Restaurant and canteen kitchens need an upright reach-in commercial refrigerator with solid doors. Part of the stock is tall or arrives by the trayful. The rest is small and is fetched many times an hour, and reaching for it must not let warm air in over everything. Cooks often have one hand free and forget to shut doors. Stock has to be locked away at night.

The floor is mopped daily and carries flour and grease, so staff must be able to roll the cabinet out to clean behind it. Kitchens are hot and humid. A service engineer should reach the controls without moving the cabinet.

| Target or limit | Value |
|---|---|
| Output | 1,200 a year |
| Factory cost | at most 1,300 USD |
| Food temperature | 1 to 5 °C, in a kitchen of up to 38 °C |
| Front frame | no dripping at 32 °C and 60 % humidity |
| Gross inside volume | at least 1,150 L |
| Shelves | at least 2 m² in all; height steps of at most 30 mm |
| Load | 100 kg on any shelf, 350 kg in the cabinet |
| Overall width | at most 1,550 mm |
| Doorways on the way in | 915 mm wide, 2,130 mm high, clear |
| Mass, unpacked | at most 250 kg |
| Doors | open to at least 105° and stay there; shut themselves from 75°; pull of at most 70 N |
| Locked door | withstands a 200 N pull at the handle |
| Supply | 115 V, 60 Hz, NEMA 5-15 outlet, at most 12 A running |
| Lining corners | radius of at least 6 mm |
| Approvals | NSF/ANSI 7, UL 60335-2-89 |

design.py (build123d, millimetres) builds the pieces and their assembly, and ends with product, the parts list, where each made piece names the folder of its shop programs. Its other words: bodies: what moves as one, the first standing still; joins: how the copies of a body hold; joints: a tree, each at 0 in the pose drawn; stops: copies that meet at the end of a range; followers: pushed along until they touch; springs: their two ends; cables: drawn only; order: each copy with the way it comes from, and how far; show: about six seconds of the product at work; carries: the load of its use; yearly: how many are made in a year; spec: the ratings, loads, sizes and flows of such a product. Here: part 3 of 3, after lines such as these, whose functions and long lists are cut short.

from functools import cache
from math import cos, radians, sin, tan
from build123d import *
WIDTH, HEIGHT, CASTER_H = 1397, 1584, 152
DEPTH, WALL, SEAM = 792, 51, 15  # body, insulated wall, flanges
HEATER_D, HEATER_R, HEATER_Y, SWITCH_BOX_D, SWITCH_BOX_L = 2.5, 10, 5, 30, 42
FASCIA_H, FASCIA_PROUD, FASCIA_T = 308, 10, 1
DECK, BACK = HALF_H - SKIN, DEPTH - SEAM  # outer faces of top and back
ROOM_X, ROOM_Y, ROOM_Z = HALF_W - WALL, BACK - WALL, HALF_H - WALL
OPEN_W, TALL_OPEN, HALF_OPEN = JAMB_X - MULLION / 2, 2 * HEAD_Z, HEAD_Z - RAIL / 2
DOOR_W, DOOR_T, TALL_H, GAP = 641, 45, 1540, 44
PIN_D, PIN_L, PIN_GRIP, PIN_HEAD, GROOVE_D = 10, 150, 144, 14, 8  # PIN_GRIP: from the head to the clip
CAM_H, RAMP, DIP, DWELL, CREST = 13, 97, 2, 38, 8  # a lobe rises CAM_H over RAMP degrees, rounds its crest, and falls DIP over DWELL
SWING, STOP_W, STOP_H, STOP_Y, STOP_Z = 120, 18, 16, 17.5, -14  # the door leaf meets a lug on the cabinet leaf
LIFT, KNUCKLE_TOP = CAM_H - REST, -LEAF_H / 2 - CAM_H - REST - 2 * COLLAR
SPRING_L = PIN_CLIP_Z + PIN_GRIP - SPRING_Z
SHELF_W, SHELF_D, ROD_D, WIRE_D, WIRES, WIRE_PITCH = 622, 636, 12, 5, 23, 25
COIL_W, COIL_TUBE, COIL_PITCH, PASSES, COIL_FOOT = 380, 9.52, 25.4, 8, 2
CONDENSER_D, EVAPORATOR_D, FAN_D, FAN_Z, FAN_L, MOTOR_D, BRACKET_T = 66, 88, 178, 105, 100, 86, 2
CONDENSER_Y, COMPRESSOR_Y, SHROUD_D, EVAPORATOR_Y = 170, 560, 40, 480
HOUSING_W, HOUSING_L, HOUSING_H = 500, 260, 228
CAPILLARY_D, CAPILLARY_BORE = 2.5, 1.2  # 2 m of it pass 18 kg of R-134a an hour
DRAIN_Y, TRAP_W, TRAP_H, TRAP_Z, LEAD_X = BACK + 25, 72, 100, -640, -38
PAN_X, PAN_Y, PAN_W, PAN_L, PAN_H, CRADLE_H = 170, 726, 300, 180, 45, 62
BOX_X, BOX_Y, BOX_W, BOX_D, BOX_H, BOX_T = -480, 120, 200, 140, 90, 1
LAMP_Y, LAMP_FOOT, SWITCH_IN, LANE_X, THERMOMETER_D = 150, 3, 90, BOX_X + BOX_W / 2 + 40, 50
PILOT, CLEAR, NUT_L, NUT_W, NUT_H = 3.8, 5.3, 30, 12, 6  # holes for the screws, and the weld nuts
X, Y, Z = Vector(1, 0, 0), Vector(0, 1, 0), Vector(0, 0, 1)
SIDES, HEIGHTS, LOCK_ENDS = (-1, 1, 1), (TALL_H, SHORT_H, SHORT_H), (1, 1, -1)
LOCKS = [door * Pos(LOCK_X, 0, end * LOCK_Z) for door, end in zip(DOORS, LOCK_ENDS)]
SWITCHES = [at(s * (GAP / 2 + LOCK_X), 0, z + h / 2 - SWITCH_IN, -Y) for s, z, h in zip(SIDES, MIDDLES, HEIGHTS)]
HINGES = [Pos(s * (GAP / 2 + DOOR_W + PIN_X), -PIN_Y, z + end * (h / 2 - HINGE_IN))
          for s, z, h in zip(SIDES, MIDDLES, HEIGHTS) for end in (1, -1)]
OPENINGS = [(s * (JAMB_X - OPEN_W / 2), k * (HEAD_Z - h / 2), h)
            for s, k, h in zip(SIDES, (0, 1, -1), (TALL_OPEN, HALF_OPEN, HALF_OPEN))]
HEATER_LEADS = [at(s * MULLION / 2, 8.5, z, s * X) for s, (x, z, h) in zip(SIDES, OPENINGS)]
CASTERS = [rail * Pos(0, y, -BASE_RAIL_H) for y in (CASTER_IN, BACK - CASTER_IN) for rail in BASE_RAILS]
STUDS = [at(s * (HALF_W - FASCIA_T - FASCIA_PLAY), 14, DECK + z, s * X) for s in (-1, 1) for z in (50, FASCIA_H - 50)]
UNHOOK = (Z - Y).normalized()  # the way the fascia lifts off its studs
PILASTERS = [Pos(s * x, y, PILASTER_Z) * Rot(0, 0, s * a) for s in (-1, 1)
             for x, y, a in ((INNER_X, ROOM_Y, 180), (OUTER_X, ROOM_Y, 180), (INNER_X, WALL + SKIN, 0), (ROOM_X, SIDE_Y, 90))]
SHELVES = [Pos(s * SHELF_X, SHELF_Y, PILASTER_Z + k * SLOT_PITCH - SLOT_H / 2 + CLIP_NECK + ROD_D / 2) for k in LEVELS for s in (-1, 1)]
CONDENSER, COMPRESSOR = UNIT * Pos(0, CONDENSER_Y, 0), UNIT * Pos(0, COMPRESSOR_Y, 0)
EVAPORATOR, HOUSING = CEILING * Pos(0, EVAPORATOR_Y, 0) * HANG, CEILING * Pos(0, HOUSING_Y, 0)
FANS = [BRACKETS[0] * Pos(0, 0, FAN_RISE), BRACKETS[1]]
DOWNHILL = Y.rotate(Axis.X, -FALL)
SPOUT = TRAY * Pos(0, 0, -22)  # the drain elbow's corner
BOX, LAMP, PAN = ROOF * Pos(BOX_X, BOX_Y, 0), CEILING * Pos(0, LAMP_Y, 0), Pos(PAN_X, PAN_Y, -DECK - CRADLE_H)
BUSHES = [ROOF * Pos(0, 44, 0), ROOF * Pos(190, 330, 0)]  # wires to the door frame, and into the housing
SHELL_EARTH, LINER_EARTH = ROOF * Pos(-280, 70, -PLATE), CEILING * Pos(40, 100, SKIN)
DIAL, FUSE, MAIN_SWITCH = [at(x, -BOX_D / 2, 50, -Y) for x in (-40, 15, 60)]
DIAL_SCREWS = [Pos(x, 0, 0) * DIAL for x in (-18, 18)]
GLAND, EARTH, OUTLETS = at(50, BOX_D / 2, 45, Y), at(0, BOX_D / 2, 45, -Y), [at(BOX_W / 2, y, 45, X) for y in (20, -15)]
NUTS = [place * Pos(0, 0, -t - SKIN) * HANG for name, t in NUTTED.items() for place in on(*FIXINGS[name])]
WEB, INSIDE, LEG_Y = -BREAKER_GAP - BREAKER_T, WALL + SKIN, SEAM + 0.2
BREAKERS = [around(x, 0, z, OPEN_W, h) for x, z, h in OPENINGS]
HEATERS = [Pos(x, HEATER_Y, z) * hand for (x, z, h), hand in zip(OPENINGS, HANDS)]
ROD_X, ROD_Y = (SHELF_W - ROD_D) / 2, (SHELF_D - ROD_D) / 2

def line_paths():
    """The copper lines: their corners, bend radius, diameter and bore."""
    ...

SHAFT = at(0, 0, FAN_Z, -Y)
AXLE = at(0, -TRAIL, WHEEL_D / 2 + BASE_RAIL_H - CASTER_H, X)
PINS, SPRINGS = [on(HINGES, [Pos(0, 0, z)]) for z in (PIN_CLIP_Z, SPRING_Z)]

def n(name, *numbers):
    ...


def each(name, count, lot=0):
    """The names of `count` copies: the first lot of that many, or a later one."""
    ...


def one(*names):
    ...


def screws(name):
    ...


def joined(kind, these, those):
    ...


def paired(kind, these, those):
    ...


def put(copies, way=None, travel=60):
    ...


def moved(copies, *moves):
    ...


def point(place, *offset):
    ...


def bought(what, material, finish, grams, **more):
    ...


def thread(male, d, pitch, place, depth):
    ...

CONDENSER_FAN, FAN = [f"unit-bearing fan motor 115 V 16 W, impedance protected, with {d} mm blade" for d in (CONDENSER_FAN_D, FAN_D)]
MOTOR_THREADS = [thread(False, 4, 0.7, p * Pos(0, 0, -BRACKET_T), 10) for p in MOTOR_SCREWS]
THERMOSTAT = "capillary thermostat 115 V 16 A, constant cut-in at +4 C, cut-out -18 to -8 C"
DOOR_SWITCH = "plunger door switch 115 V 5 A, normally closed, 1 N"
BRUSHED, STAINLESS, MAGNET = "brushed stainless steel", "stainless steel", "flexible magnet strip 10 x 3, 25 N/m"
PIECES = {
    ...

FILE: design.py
    "Capillary tie": bought("screw-mount cable tie 4.8 mm", "PA6", "black plastic", 2),
    "Riser wrap": bought("self-adhesive foam insulation tape 50 x 3, three layers", "foam", "black rubber", 15),
    "Drain elbow": bought("flanged drain elbow 12 mm", "ABS", "white plastic", 5),

    "Drain hose": bought("silicone hose 16 mm outside, for 12 mm spigots", "silicone", "white plastic", 20),

    "Thermometer": bought("snap-in bimetal dial thermometer 50 mm, -20 to 20 C", "ABS", "white plastic", 25),
    "Suction lagging": bought("slit foam pipe insulation 10 x 9", "foam", "black rubber", 25),
    "Condenser fan motor": bought(CONDENSER_FAN, "aluminium", "aluminium", 1100, threads=MOTOR_THREADS),
    "Condenser fan blade": bought(CONDENSER_FAN, "aluminium", "aluminium", 100),
    "Fan motor": bought(FAN, "aluminium", "aluminium", 1100, threads=MOTOR_THREADS),

    "Fan blade": bought(FAN, "aluminium", "aluminium", 70),
    "Condenser fan guard": bought("wire fan guard 222 mm, open centre", "steel", "zinc steel", 220),
    "Evaporator fan guard": bought("wire fan guard 178 mm", STAINLESS, STAINLESS, 180),
    "Tube seal": bought("slit EPDM grommet 14 mm for 3/8 in tube", "rubber EPDM", "black rubber", 1.5),
    "Condensate pan": bought("heated condensate pan 115 V 100 W with thermostat and thermal fuse", STAINLESS, STAINLESS, 900),
    "Saddle": bought("pipe saddle clip 12 mm", STAINLESS, STAINLESS, 6),
    "Thermostat": bought(THERMOSTAT, "steel", "zinc steel", 90, threads=[thread(False, 4, 0.7, p * Pos(0, 0, -BOX_T), 9) for p in DIAL_SCREWS]),
    "Thermostat dial": bought(THERMOSTAT, "ABS", "black plastic", 5),
    "Terminal block": bought("terminal block, 4 ways with 12 push-on tabs each, 300 V 20 A", "bakelite", "black plastic", 60),
    "Main switch": bought("snap-in rocker switch 22 x 30, 125 V 20 A, 3/4 hp", "PA6", "black plastic", 15),
    "Fuse holder": bought("snap-in fuse holder with a 6.3 x 32 time-lag fuse, 250 V 15 A", "PA6", "black plastic", 15),
    "Earth tab": bought("weld tab 6.3 x 0.8", STAINLESS, STAINLESS, 0.7),
    "Lock washer": bought("toothed lock washer DIN 6798 M4", "steel", "zinc steel", 0.2),
    "Weld nut": bought("slab-base weld nut M5, 30 x 12", STAINLESS, STAINLESS, 4, threads=[thread(False, 5, 0.8, Pos(0, 0, NUT_H), NUT_H)]),
    "Cable bush": bought("snap-in membrane grommet 22 mm", "TPE", "black plastic", 2),
    "Door switch": bought(DOOR_SWITCH, "PA6", "white plastic", 10),
    "Switch plunger": bought(DOOR_SWITCH, "PA6", "white plastic", 2),
    "Switch box": bought("foam-stop cup 30 x 42", "PVC", "grey plastic", 8),
    "Lamp": bought("sealed LED cabinet lamp 115 V 6 W", "PC", "white plastic", 120),
    "Mains plug": bought("NEMA 5-15P plug on a 14/3 cord", "PVC", "black plastic", 50),
    **{name: {"bought": size} for name, size in {
        "Caster bolt": "ISO4017 M8x16", "Grip screw": "ISO7045 M4x10", "Grip washer": "DIN137 M4", "Machine screw": "ISO7045 M4x8",
        "Compressor bolt": "ISO4017 M6x35", "Compressor nut": "ISO7040 M6", "Cord gland": "GLAND M16", "Gland nut": "ISO4035 M16x1.5",
        "Earth stud": "STUD M4x12", "Earth nut": "ISO4032 M4", "Sheet screw": "TAPPING 4.8x9.5"}.items()},
    # These screws and the caster bolts are bought with a locking patch on the thread
    **{name: {"bought": size, "material": STAINLESS, "finish": STAINLESS} for name, size in {
        "Jamb screw": "ISO7045 M5x16", "Leaf screw": "ISO7045 M5x10", "Liner screw": "ISO7045 M5x10",
        "Lock screw": "ISO7380 M4x6", "Cover screw": "ISO7380 M4x6", "Pin clip": "DIN6799 8"}.items()},
}

bodies, joints, followers, stops, springs = {"cabinet": []}, [], [], [], []
shell, liner = one("Left side", "Right side", "Top", "Bottom"), one("Liner", "Ceiling", "Liner floor")
upright_breakers, cross_breakers = each("Tall breaker", 2) + each("Short breaker", 4), each("Cross breaker", 6)
heaters = one("Tall frame heater") + each("Short frame heater", 2)
strike_nuts, ceiling_nuts = each("Weld nut", 6), each("Weld nut", len(NUTS))[6:]
breakers, fixed_cams = upright_breakers + cross_breakers, each("Left fixed cam", 2) + each("Fixed cam", 4)
frames = [*one("Mullion", "Left side", *["Right side", "Mullion"] * 2), *n("Header", 2, 1), "Cross rail-1", *n("Header", 1, 2), "Cross rail-1"]
linings = one("Mullion back", *["Liner"] * 2, "Mullion back", "Liner", "Mullion back", "Liner floor", "Ceiling", "Rail back", "Ceiling", "Liner floor", "Rail back")
joins = [
    # Spot welds at the laps, TIG round the liner
    *joined("weld", shell[:2], [*shell[2:], *each("Header", 2), "Back-1"]), *joined("weld", shell[2:], one("Back")),
    *paired("weld", shell[2:], each("Header", 2)), *joined("weld", each("Header", 2) + strike_nuts, one("Mullion")),
    *joined("weld", one("Cross rail"), one("Mullion", "Right side")),
    *joined("weld", each("Base rail", 2) + one("Pan cradle"), one("Bottom")), *paired("weld", each("Caster backer", 4), each("Base rail", 2) * 2),
    *joined("weld", one("Liner", "Mullion back"), liner[1:] + one("Rail back")),
    *joined("weld", ceiling_nuts + one("Earth tab"), one("Ceiling")), ["Outlet grille-1", "Evaporator housing-1", "weld"],
    *paired("weld", each("Fascia stud", 4), n("Screen", 2, 2, 1, 1)),
    # The foam is poured in place, and bonds to all that it meets
    *joined("overmould", one("Cabinet foam"), [*shell, *liner, "Back-1", *each("Switch box", 3)]),
    # Backers and badge are stuck on with double-sided tape, the heaters with aluminium tape
    *paired("glue", each("Jamb backer", 6), shell[:1] * 2 + shell[1:2] * 4), *joined("glue", heaters, one("Mullion")),
    *paired("glue", each("Pilaster backer", 16), one(*["Liner"] * 4, *["Mullion back"] * 2, *["Liner"] * 2) * 2),
    ["Badge-1", "Fascia-1", "glue"], ["Suction lagging-1", "Suction line-1", "glue"], *joined("glue", one("Riser wrap"), one("Top", "Suction lagging")),
    # The breakers snap on after the pour. A bead of silicone seals them to the liner; it is cut to change a heater
    *paired("snap", breakers, frames), *paired("glue", breakers, linings),
    # The refrigerant's lines are brazed
    *joined("solder", one("Discharge line"), one("Compressor", "Condenser")), *joined("solder", one("Liquid line"), one("Condenser", "Filter drier")),
    *joined("solder", one("Capillary line"), one("Filter drier", "Evaporator", "Suction line")), *joined("solder", one("Suction line"), one("Evaporator", "Compressor")),
    ["Drier saddle-1", "Filter drier-1", "clamp"], *joined("tie", each("Capillary tie", 2), one("Capillary line")),
    # Tray and drain are bedded in silicone
    *joined("glue", one("Drip tray"), one("Evaporator housing", "Drain elbow")), ["Drain line-1", "Cabinet foam-1", "glue"],
    *joined("press", one("Drain hose"), one("Drain elbow", "Drain line")), *joined("clamp", each("Saddle", 2), one("Drain line")),
    *paired("press", each("Earth stud", 2), one("Control box", "Top")), *joined("snap", one("Main switch", "Fuse holder"), one("Control box")),
    *paired("snap", each("Cable bush", 7), one("Top", "Top", "Ceiling", "Bottom", "Bottom", "Control box", "Control box")),
    *joined("snap", each("Door switch", 3) + each("Lead grommet", 3), one("Mullion")), *joined("snap", each("Tube seal", 2), one("Top")),
    ["Thermometer-1", "Fan panel-1", "snap"], ["Condensate pan-1", "Pan cradle-1", "rests"],
    *paired("rests", each("Shelf clip", 24), each("Pilaster", 8) * 3),
]


def through_door(*first, x=0):
    """The way out through the tall opening, for what sits at x in the cabinet."""
    return *first, X * (OPENINGS[0][0] - x), -Y * DEPTH


def fan_steps(i, fan, *rings):
    """A fan on its bracket; the rings go over the motor first."""
    return {"group": f"fan {i}", "steps": [put(one(f"{fan} motor", f"{fan} blade")), *rings, put(one(f"{fan} bracket"), Y),
                                           put(each("Lock washer", 3, i), Y), put(each("Machine screw", 3, i), Y)]}


order = [
    {"group": "rails", "steps": [put(each("Base rail", 2)), put(each("Caster backer", 4), Z)]},
    {"group": "base", "steps": [put(one("Bottom")), put(["@rails"], -Z), put(one("Pan cradle"), -Z)]},
    put(shell[:2]), put(["@base"], -Z), put(one("Top"), Z), put(each("Header", 2), -Y),
    {"group": "mullion", "steps": [put(one("Mullion")), put(strike_nuts, Y)]}, put(["@mullion"], -Y), put(one("Cross rail"), -Y),
    put(n("Earth stud", 2), -Z), put(n("Lock washer", 11), Z), put(n("Earth nut", 2), Z),
    put(each("Jamb backer", 6) + each("Switch box", 3), Y, DEPTH), put(each("Cable bush", 2), Z),
    *[moved(n("Lead grommet", i + 1), X * s * 20, -Y * 60) for i, s in enumerate(SIDES)],
    {"group": "liner", "steps": [put(liner[:1]), put(liner[1:2], Z), put(liner[2:], -Z), put(one("Mullion back"), -Y), put(one("Rail back"), -Y),
                                 *[put(each("Pilaster backer", 2, i), -Plane(p).y_dir) for i, p in enumerate(PILASTERS)],
                                 put(ceiling_nuts + one("Earth tab"), Z), put(n("Cable bush", 3), -Z)]},
    put(["@liner"], Y, DEPTH), put(one("Back"), Y), {"put": one("Cabinet foam"), "in_place": "poured"}, put(n("Cable bush", 4, 5), -Z),
    {"put": heaters, "in_place": "wound"},  # laid round the openings and taped
    # An upright breaker is set in at its foot and swung up over the heater; the cross breakers then go between
    *[{**moved([name], Z * 8 - out * 20, -Y * 100), "turn": {"at": point(Pos(out * WEB - Z * (h / 2 - 1)) * p), "axis": out.cross(Z), "angle": 15}}
      for name, (p, out, h) in zip(upright_breakers, [(p, Plane(p).x_dir, h) for frame, (x, z, h) in zip(BREAKERS, OPENINGS) for p in frame[0]])],
    *[moved([name], -Plane(p).x_dir * 20, -Y * 100) for name, p in zip(cross_breakers, [p for frame in BREAKERS for p in frame[1]])],
    put(each("Door switch", 3) + each("Switch plunger", 3), -Y),
    put(each("Caster plate", 4) + each("Caster fork", 4) + each("Caster wheel", 4), -Z), put(each("Caster bolt", 16), -Z, 160),
    put(each("Strike", 3) + each("Cabinet leaf", 6), -Y), put(screws("strike") + each("Jamb screw", 18), -Y),
    put(fixed_cams, Z, 40),
    *[step for i, (p, screw) in enumerate(zip(PILASTERS, zip(*[iter(screws("pilaster"))] * 2))) for step in (
        moved(copies, *through_door(Plane(p).y_dir * 70, x=p.position.X)) for copies in (n("Pilaster", i + 1), list(screw)))],
    moved(one("Evaporator"), *through_door(-Z * 130)), moved(screws("evaporator"), *through_door(-Z * 230)),
    fan_steps(0, "Condenser fan", put(one("Shroud"), Y, FAN_L + 20), put(one("Condenser fan guard"), Y, FAN_L + 20), put(screws("outer guard"), Y)),
    fan_steps(1, "Fan"),
    moved(["@fan 1"], *through_door(-Z * 30)), moved(screws("hanger"), *through_door(-Z * 230)),
    {"group": "unit", "steps": [
        put(one("Unit base")), put(one("Compressor", "Condenser"), Z), put(each("Compressor bolt", 4) + screws("condenser"), Z, 40),
        put(each("Compressor nut", 4), -Z), put(["@fan 0"], Z, 280), put(screws("shroud") + screws("bracket"), Z), put(one("Discharge line"), X)]},
    {"group": "exchanger", "steps": [put(one("Suction line")), put(one("Capillary line"), Y)]},
    put(["@unit"], Z), put(screws("base"), Z), put(["@exchanger"], Z, 300), put(one("Filter drier"), X, 30), put(one("Liquid line"), X),
    put(one("Drier saddle"), Z), {"put": each("Capillary tie", 2), "in_place": "tied"}, put(screws("drier") + screws("tie"), Z),
    {"put": each("Tube seal", 2), "along": "Evaporator-1"},  # opened at the slit, closed round the tube and pushed down
    {"put": one("Suction lagging"), "along": "Suction line-1"},  # slit, wrapped round the line and glued
    {"put": one("Riser wrap"), "in_place": "wound"},
    {"group": "housing", "steps": [put(one("Evaporator housing")), put(one("Outlet grille"), Y), put(one("Drip tray"), Z, HOUSING_H), put(one("Drain elbow"), -Z)]},
    moved(["@housing"], *through_door(-Z * 240)), moved(screws("housing"), *through_door(-Z * 280)),
    {"group": "fan panel", "steps": [put(one("Fan panel")), put(one("Evaporator fan guard", "Thermometer"), -Y), put(screws("inner guard"), -Y)]},
    moved(["@fan panel"], *through_door(-Y * 30, -Z * 240)),
    moved(screws("panel") + one("Lamp"), *through_door(-Z * 240)), moved(screws("lamp"), *through_door(-Z * 240)),
    moved(one("Drain hose"), *through_door(DOWNHILL * 25, -Z * 30)), put(one("Drain line"), DOWNHILL, 200),
    put(each("Saddle", 2), Y), put(screws("drain"), Y), put(n("Saddle", 3), Z), put(screws("lead"), Z),
    put(one("Rear channel"), Y), put(screws("channel"), Y), moved(one("Condensate pan"), Z * 5, Y * 2 * PAN_L),
    {"group": "controls", "steps": [
        put(one("Control box")), put(one("Earth stud", "Cord gland"), Y), put(n("Lock washer", 10), -Y, 20),
        put(one("Earth nut", "Gland nut"), -Y, 20), put(one("Main switch", "Fuse holder"), -Y),
        put(n("Cable bush", 6, 7), X), moved(one("Thermostat", "Thermostat dial"), Y * 20, Z * BOX_H), put(n("Machine screw", 7, 8), -Y)]},
    put(["@controls"], Z), put(one("Terminal block"), Z, 100), put(screws("box"), Z, 100), put(one("Mains plug"), Y),
    put(one("Box lid"), Z), put(screws("lid")[:1], -X), put(screws("lid")[1:], X),
]

# Shelves go in level by level, tilted to pass the door opening
for i, shelf in enumerate(SHELVES):
    s, frame, brace, wires = (-1, 1)[i % 2], n("Shelf frame", i + 1), n("Shelf brace", i + 1), each("Shelf wire", WIRES, i)
    joins += joined("weld", frame, brace + wires) + joined("weld", brace, wires) + joined("rests", frame, each("Shelf clip", 4, i))
    if s < 0:
        order += [moved([name], *through_door(Z * 7, Plane(p).y_dir * 70, x=p.position.X)) for name, p in zip(each("Shelf clip", 8, i // 2), PILASTERS)]
    order += [{"group": f"shelf {i}", "steps": [put(frame), put(brace, Z), put(wires, Z)]},
              {**moved([f"@shelf {i}"], Z * (75 if i in (2, 3) else 19), X * s * 90, -Y * DEPTH),
               "turn": {"at": point(shelf, -s * ROD_X, 0, 0), "axis": -s * Y, "angle": 33}}]

# Doors are built aside, set open on their cams and swung shut, the lower one first; the pins then go in one by one
for i, name in reversed(list(enumerate(("tall", "upper", "lower")))):
    s, k, title, size = SIDES[i], i + 1, name.title(), "Short" if i else "Tall"
    pan = n("Half door pan", i) if i else one("Tall door pan")
    handle = n("Handle", k) if i < 2 else one("Lower handle")
    panel, foam, backers = one(f"{title} inner panel"), one(f"{title} door foam"), each("Door backer", 2, i)
    uprights, magnets = each(f"{size} gasket", 2, i // 2), each(f"{size} magnet", 2, i // 2)
    rails, rail_magnets = each("Cross gasket", 2, i), each("Cross magnet", 2, i)
    retainers = each(f"{size} retainer", 2, i // 2) + each("Cross retainer", 2, i)
    grip, stirrup, vent, barrel, sleeve, nut = [n(piece, k) for piece in ("Grip", "Stirrup", "Vent plug", "Lock body", "Lock sleeve", "Lock nut")]
    leaves, covers, grip_washers, screw_plugs = [each(piece, 2, i) for piece in ("Door leaf", "Hinge cover", "Grip washer", "Screw plug")]
    cams = each("Rising cam", 2, i - 1) if i else each("Left rising cam", 2)
    grip_screws, leaf_screws, cover_screws = each("Grip screw", 2, i), each("Leaf screw", 6, i), each("Cover screw", 2, i)
    plug, tongue, lock_screw = [n(piece, k) for piece in ("Lock plug", "Lock cam", "Lock screw")]
    washer = n("Lock washer", 6 + k)
    door = f"{name} door"
    bodies[door] = [*pan, *handle, *panel, *foam, *backers, *uprights, *magnets, *rails, *rail_magnets, *grip, *stirrup, *vent, *barrel, *sleeve, *nut,
                    *retainers, *leaves, *covers, *cams, *grip_screws, *grip_washers, *screw_plugs, *leaf_screws, *cover_screws]
    bodies[f"{name} lock"], bodies[f"{name} plunger"] = plug + tongue + washer + lock_screw, n("Switch plunger", k)
    # The retainers are solvent cemented to the panel
    joins += [*joined("overmould", foam, pan + panel + stirrup + sleeve), *joined("glue", backers, pan), *joined("snap", vent, pan),
              *joined("weld", uprights, rails), *joined("glue", retainers, panel), *paired("snap", uprights + rails, retainers), *joined("snap", screw_plugs, panel)]
    joints += [
        {"name": door, "type": "turn-slide", "on": "cabinet", "moves": door, "at": point(HINGES[2 * i]), "axis": s * Z,
         "range": {"turn": [0, SWING], "slide": sorted([0, s * LIFT])}},
        {"name": f"{name} lock", "type": "hinge", "on": door, "moves": f"{name} lock", "at": point(LOCKS[i]), "axis": s * Y,
         "range": [0, 90], "holds_by": barrel + plug},
        {"name": f"{name} plunger", "type": "slide", "on": "cabinet", "moves": f"{name} plunger", "at": point(SWITCHES[i]), "axis": -Y, "range": [-3, 6]}]
    stops += [{"joint": f"{door}.turn", "at": SWING, "between": leaves[:1] + n("Cabinet leaf", 2 * i + 1)}]
    springs += [{"copy": f"Hinge spring-{j + 1}", "from": [door, point(SPRINGS[j])], "to": ["cabinet", point(SPRINGS[j], 0, 0, SPRING_L)]} for j in (2 * i, 2 * i + 1)]
    followers += [{"joint": f"{door}.slide", "between": [cams[0], fixed_cams[2 * i]], "toward": -s},
                  {"joint": f"{name} plunger", "between": n("Switch plunger", k) + panel, "toward": 1}]
    order += [
        # The magnets slide into the strips, whose mitres are then welded to one frame
        {"group": f"{name} gasket ends", "steps": [put(rails, Y), put(rail_magnets, X, DOOR_W)]},
        {"group": f"{name} gasket", "steps": [put(uprights, Y), put(magnets, Z, TALL_H), put([f"@{name} gasket ends"], Y)]},
        {"group": door, "steps": [
            put(pan), put(stirrup + sleeve + backers, Y), put(panel, Y), {"put": foam, "in_place": "poured"}, put(vent, Z),
            # Handle and lock go on after the pour, and come off again from the door's inside
            put(handle, -Y), put(grip, -Y), put(grip_washers, Y), put(grip_screws, Y), put(screw_plugs, Y),
            put(barrel + plug, -Y, 70), put(nut, Y), put(tongue, Y), put(washer, Y), put(lock_screw, Y),
            put(retainers[:2], Y), put(retainers[2:], Y), put([f"@{name} gasket"], Y),
            put(leaves, s * X), put(leaf_screws, s * X), put(covers, s * X), put(cover_screws, s * X), put(cams, -Z, 40)]},
        {**moved([f"@{door}"], Z * 8, Z * 8, -Y * 100), "lead": s * CAM_H * 360 / RAMP, "at": point(HINGES[2 * i])},
        put(each("Hinge spring", 2, i), Z, 80), put(each("Hinge pin", 2, i), Z, PIN_L + 5), put(each("Pin clip", 2, i), -X, 12)]

order += [{"group": "screens", "steps": [put(each("Screen", 2)), put(each("Fascia stud", 2), -X), put(each("Fascia stud", 2, 1), X)]},
          put(["@screens"], Z), put(screws("screen"), Z, 30), put(one("Fascia"), UNHOOK), put(one("Badge"), -Y)]
bodies["fascia"] = one("Fascia", "Badge")
joints += [{"name": "fascia", "type": "slide", "on": "cabinet", "moves": "fascia", "at": point(STUDS[0]), "axis": UNHOOK, "range": [0, 200], "comes_out": True}]
stops += [{"joint": "fascia", "at": 0, "between": one("Fascia", "Fascia stud")}]

for i, (name, blade) in enumerate((("condenser fan", "Condenser fan blade"), ("evaporator fan", "Fan blade"))):
    bodies[name] = one(blade)
    joints += [{"name": name, "type": "hinge", "on": "cabinet", "moves": name, "at": point(FANS[i] * SHAFT), "axis": Y}]
for i, caster in enumerate(CASTERS, 1):
    bodies[f"fork {i}"], bodies[f"wheel {i}"] = n("Caster fork", i), n("Caster wheel", i)
    joints += [{"name": f"swivel {i}", "type": "hinge", "on": "cabinet", "moves": f"fork {i}", "at": point(caster), "axis": Z},
               {"name": f"wheel {i}", "type": "hinge", "on": f"fork {i}", "moves": f"wheel {i}", "at": point(caster * AXLE), "axis": X}]
bodies["dial"] = one("Thermostat dial")
joints += [{"name": "dial", "type": "hinge", "on": "cabinet", "moves": "dial", "at": point(BOX * DIAL), "axis": Y,
            "range": [-135, 135], "holds_by": one("Thermostat", "Thermostat dial")}]


def wire(colour, *corners, d=2.5):
    """A cable that runs straight from corner to corner."""
    points, through = [point(Pos(c)) for c in corners], []
    for i, (a, b) in enumerate(zip(points, points[1:])):
        way, r = (b - a).normalized(), min(6 * d, (b - a).length / 3)
        through += [["cabinet", a + way * r * (i > 0), way], ["cabinet", b - way * r * (i < len(points) - 2), way]]
    return {"d": d, "finish": f"{colour} plastic", "through": through}


def spot(frame, *offset):
    return (frame * Pos(*offset)).position


# The circuit. The block's poles: neutral, switched live, thermostat's output, door switches' output.
POLES = {colour: spot(BOX, x, 20, 16) for colour, x in (("white", 21), ("black", 7), ("red", -7), ("yellow", -21))}
POLES["green"] = spot(BOX * EARTH, 0, 0, 12)
cord_end, roof_exit, frame_exit = spot(BOX * GLAND, 0, 0, -28), *[spot(BOX * outlet, 0, 0, 40) for outlet in OUTLETS]
frame_bush, housing_bush, lane_y, lane_z = *[bush.position for bush in BUSHES], 90, DECK + 14
to_frame = [frame_exit, (LANE_X, lane_y, lane_z), (0, lane_y, lane_z), frame_bush + Z * 14]
to_housing = [roof_exit, (LANE_X, lane_y, lane_z), (housing_bush.X, lane_y, lane_z), housing_bush + Z * 14]
to_pan = [roof_exit, (LANE_X, BACK - 40, roof_exit.Z), (LANE_X + 60, BACK - 40, DECK + 6), (LEAD_X, BACK - 40, DECK + 6), (LEAD_X, DRAIN_Y, DECK + 6),
          (LEAD_X, DRAIN_Y, PAN.position.Z + 8), spot(PAN, -PAN_W / 2, DRAIN_Y - PAN_Y, 8)]
fan_z, motors, earths = ROOM_Z - FAN_Z, [spot(fan, -43, -35, FAN_Z) for fan in FANS], [spot(p, 0, 0, 10) for p in (SHELL_EARTH, LINER_EARTH)]
BRANCHES = [  # the cores, and their way from the control box to the load
    (("red", "white", "green"), [roof_exit, (LANE_X, COMPRESSOR_Y, roof_exit.Z), spot(COMPRESSOR, -170, 0, 100), spot(COMPRESSOR, -130, 0, 100)]),
    (("red", "white", "green"), [roof_exit, (LANE_X, motors[0].Y, roof_exit.Z), motors[0] - X * 60, motors[0]]),
    (("black", "white", "green"), [*to_housing, (housing_bush.X, housing_bush.Y, fan_z), motors[1]]),
    (("black", "white", "green"), to_pan),
    (("yellow", "white"), [*to_frame, frame_bush - Z * 25, LAMP.position + Z * 25, LAMP.position + Z * 6]),
    (("green",), [*to_frame[:2], earths[0]]), (("green",), [*to_frame, frame_bush - Z * 25, earths[1]]),
    *[(("black", "yellow"), [*to_frame, (0, frame_bush.Y, p.position.Z), spot(p, 0, 0, -frame_bush.Y), spot(p, 0, 0, -30)]) for p in SWITCHES],
    # The heaters plug into their leads behind the breakers
    *[(("black", "white"), [*to_frame, (0, frame_bush.Y, p.position.Z), spot(p, 0, 0, -20), spot(p, 0, 0, 3), spot(heater, (HEATER_D - OPEN_W) / 2, 0, 8)])
      for p, heater in zip(HEATER_LEADS, HEATERS)],
]
fuse_in, fuse_out = [spot(BOX * FUSE, x, 0, -40) for x in (-5, 5)]
switch_in, switch_out = [spot(BOX * MAIN_SWITCH, x, 0, -28) for x in (6, -6)]

stat_in, stat_out, bulb = [spot(BOX, x, 35 - BOX_D / 2, 55) for x in (-25, -40, -55)]
floor = 13 - CASTER_H - DECK
cables = [
    wire("black", cord_end, (cord_end.X, DEPTH + 50, cord_end.Z), (cord_end.X, DEPTH + 50, floor), (cord_end.X, DEPTH + 25, floor), d=9),
    wire("black", cord_end + Z * 3, fuse_in + Y * 15, fuse_in), wire("black", fuse_out, fuse_out + Y * 10, switch_in + Y * 22, switch_in),
    wire("white", cord_end - Z * 3, POLES["white"] + Z * 15, POLES["white"]), wire("green", cord_end - X * 3, POLES["green"] - Y * 15, POLES["green"]),
    *[wire(colour, end, end + Y * 20, POLES[colour] + Z * 20, POLES[colour]) for colour, end in (("black", switch_out), ("black", stat_in), ("red", stat_out))],
    # The thermostat's capillary and bulb, and the conduit round the pan's lead
    wire("grey", bulb, (bulb.X, roof_exit.Y, roof_exit.Z), *to_housing, housing_bush - Z * 90, spot(EVAPORATOR, COIL_W / 2, EVAPORATOR_D / 2, 40), d=1.5),
    wire("grey", *to_pan, d=12),
    *[wire(colour, POLES[colour], (POLES[colour].X, way[0].Y, way[0].Z), *[Vector(c) + shift for c in way])
      for cores, way in BRANCHES for colour, shift in zip(cores, (Vector(2, 2, 0), Vector(-2, -2, 0), Vector(0, 0, 3)))],
]
lines = line_paths()

product = {
    "name": "Three-door reach-in refrigerator", "yearly": 1200, "pieces": PIECES,
    "bodies": bodies, "joins": joins, "joints": joints, "followers": followers, "stops": stops, "springs": springs, "order": order,
    "cables": cables,
    "spec": {"size": [WIDTH, None, CASTER_H + HEIGHT + FASCIA_H], "volts": 115, "watts": 670,
             "hot": dict.fromkeys(heaters, 40),  # 6 W a metre keep the frames above the dew point
             "loads": [{"on": f"Grip-{k}", "newtons": 250, "way": -Y} for k in (1, 2, 3)],
             "flows": [{"of": "refrigerant", "bar": 38, "in": point(Pos(lines["discharge"][0][0] + X * 30)), "out": point(Pos(lines["suction"][0][-1] + Z * 25)), "bore": CAPILLARY_BORE},
                       {"of": "water", "bar": 0, "in": point(SPOUT, 0, 0, 16), "out": point(Pos(lines["drain"][0][-1]), 0, 0, 20), "bore": 8}]},
    "carries": [{"on": each("Shelf wire", WIRES, 2), "newtons": 1110}],
    "show": [{"move": {"tall door.turn": SWING}, "seconds": 1.5}, {"light": True, "seconds": 0.3},
             {"move": {"upper door.turn": SWING, "lower door.turn": SWING, "evaporator fan": 1080, "condenser fan": 1080}, "seconds": 2},
             {"move": {"tall door.turn": 0, "upper door.turn": 0, "lower door.turn": 0}, "seconds": 1.5}, {"light": False, "seconds": 0.2},
             {"move": {"tall lock": 90, "upper lock": 90, "lower lock": 90}, "seconds": 0.7}],
}
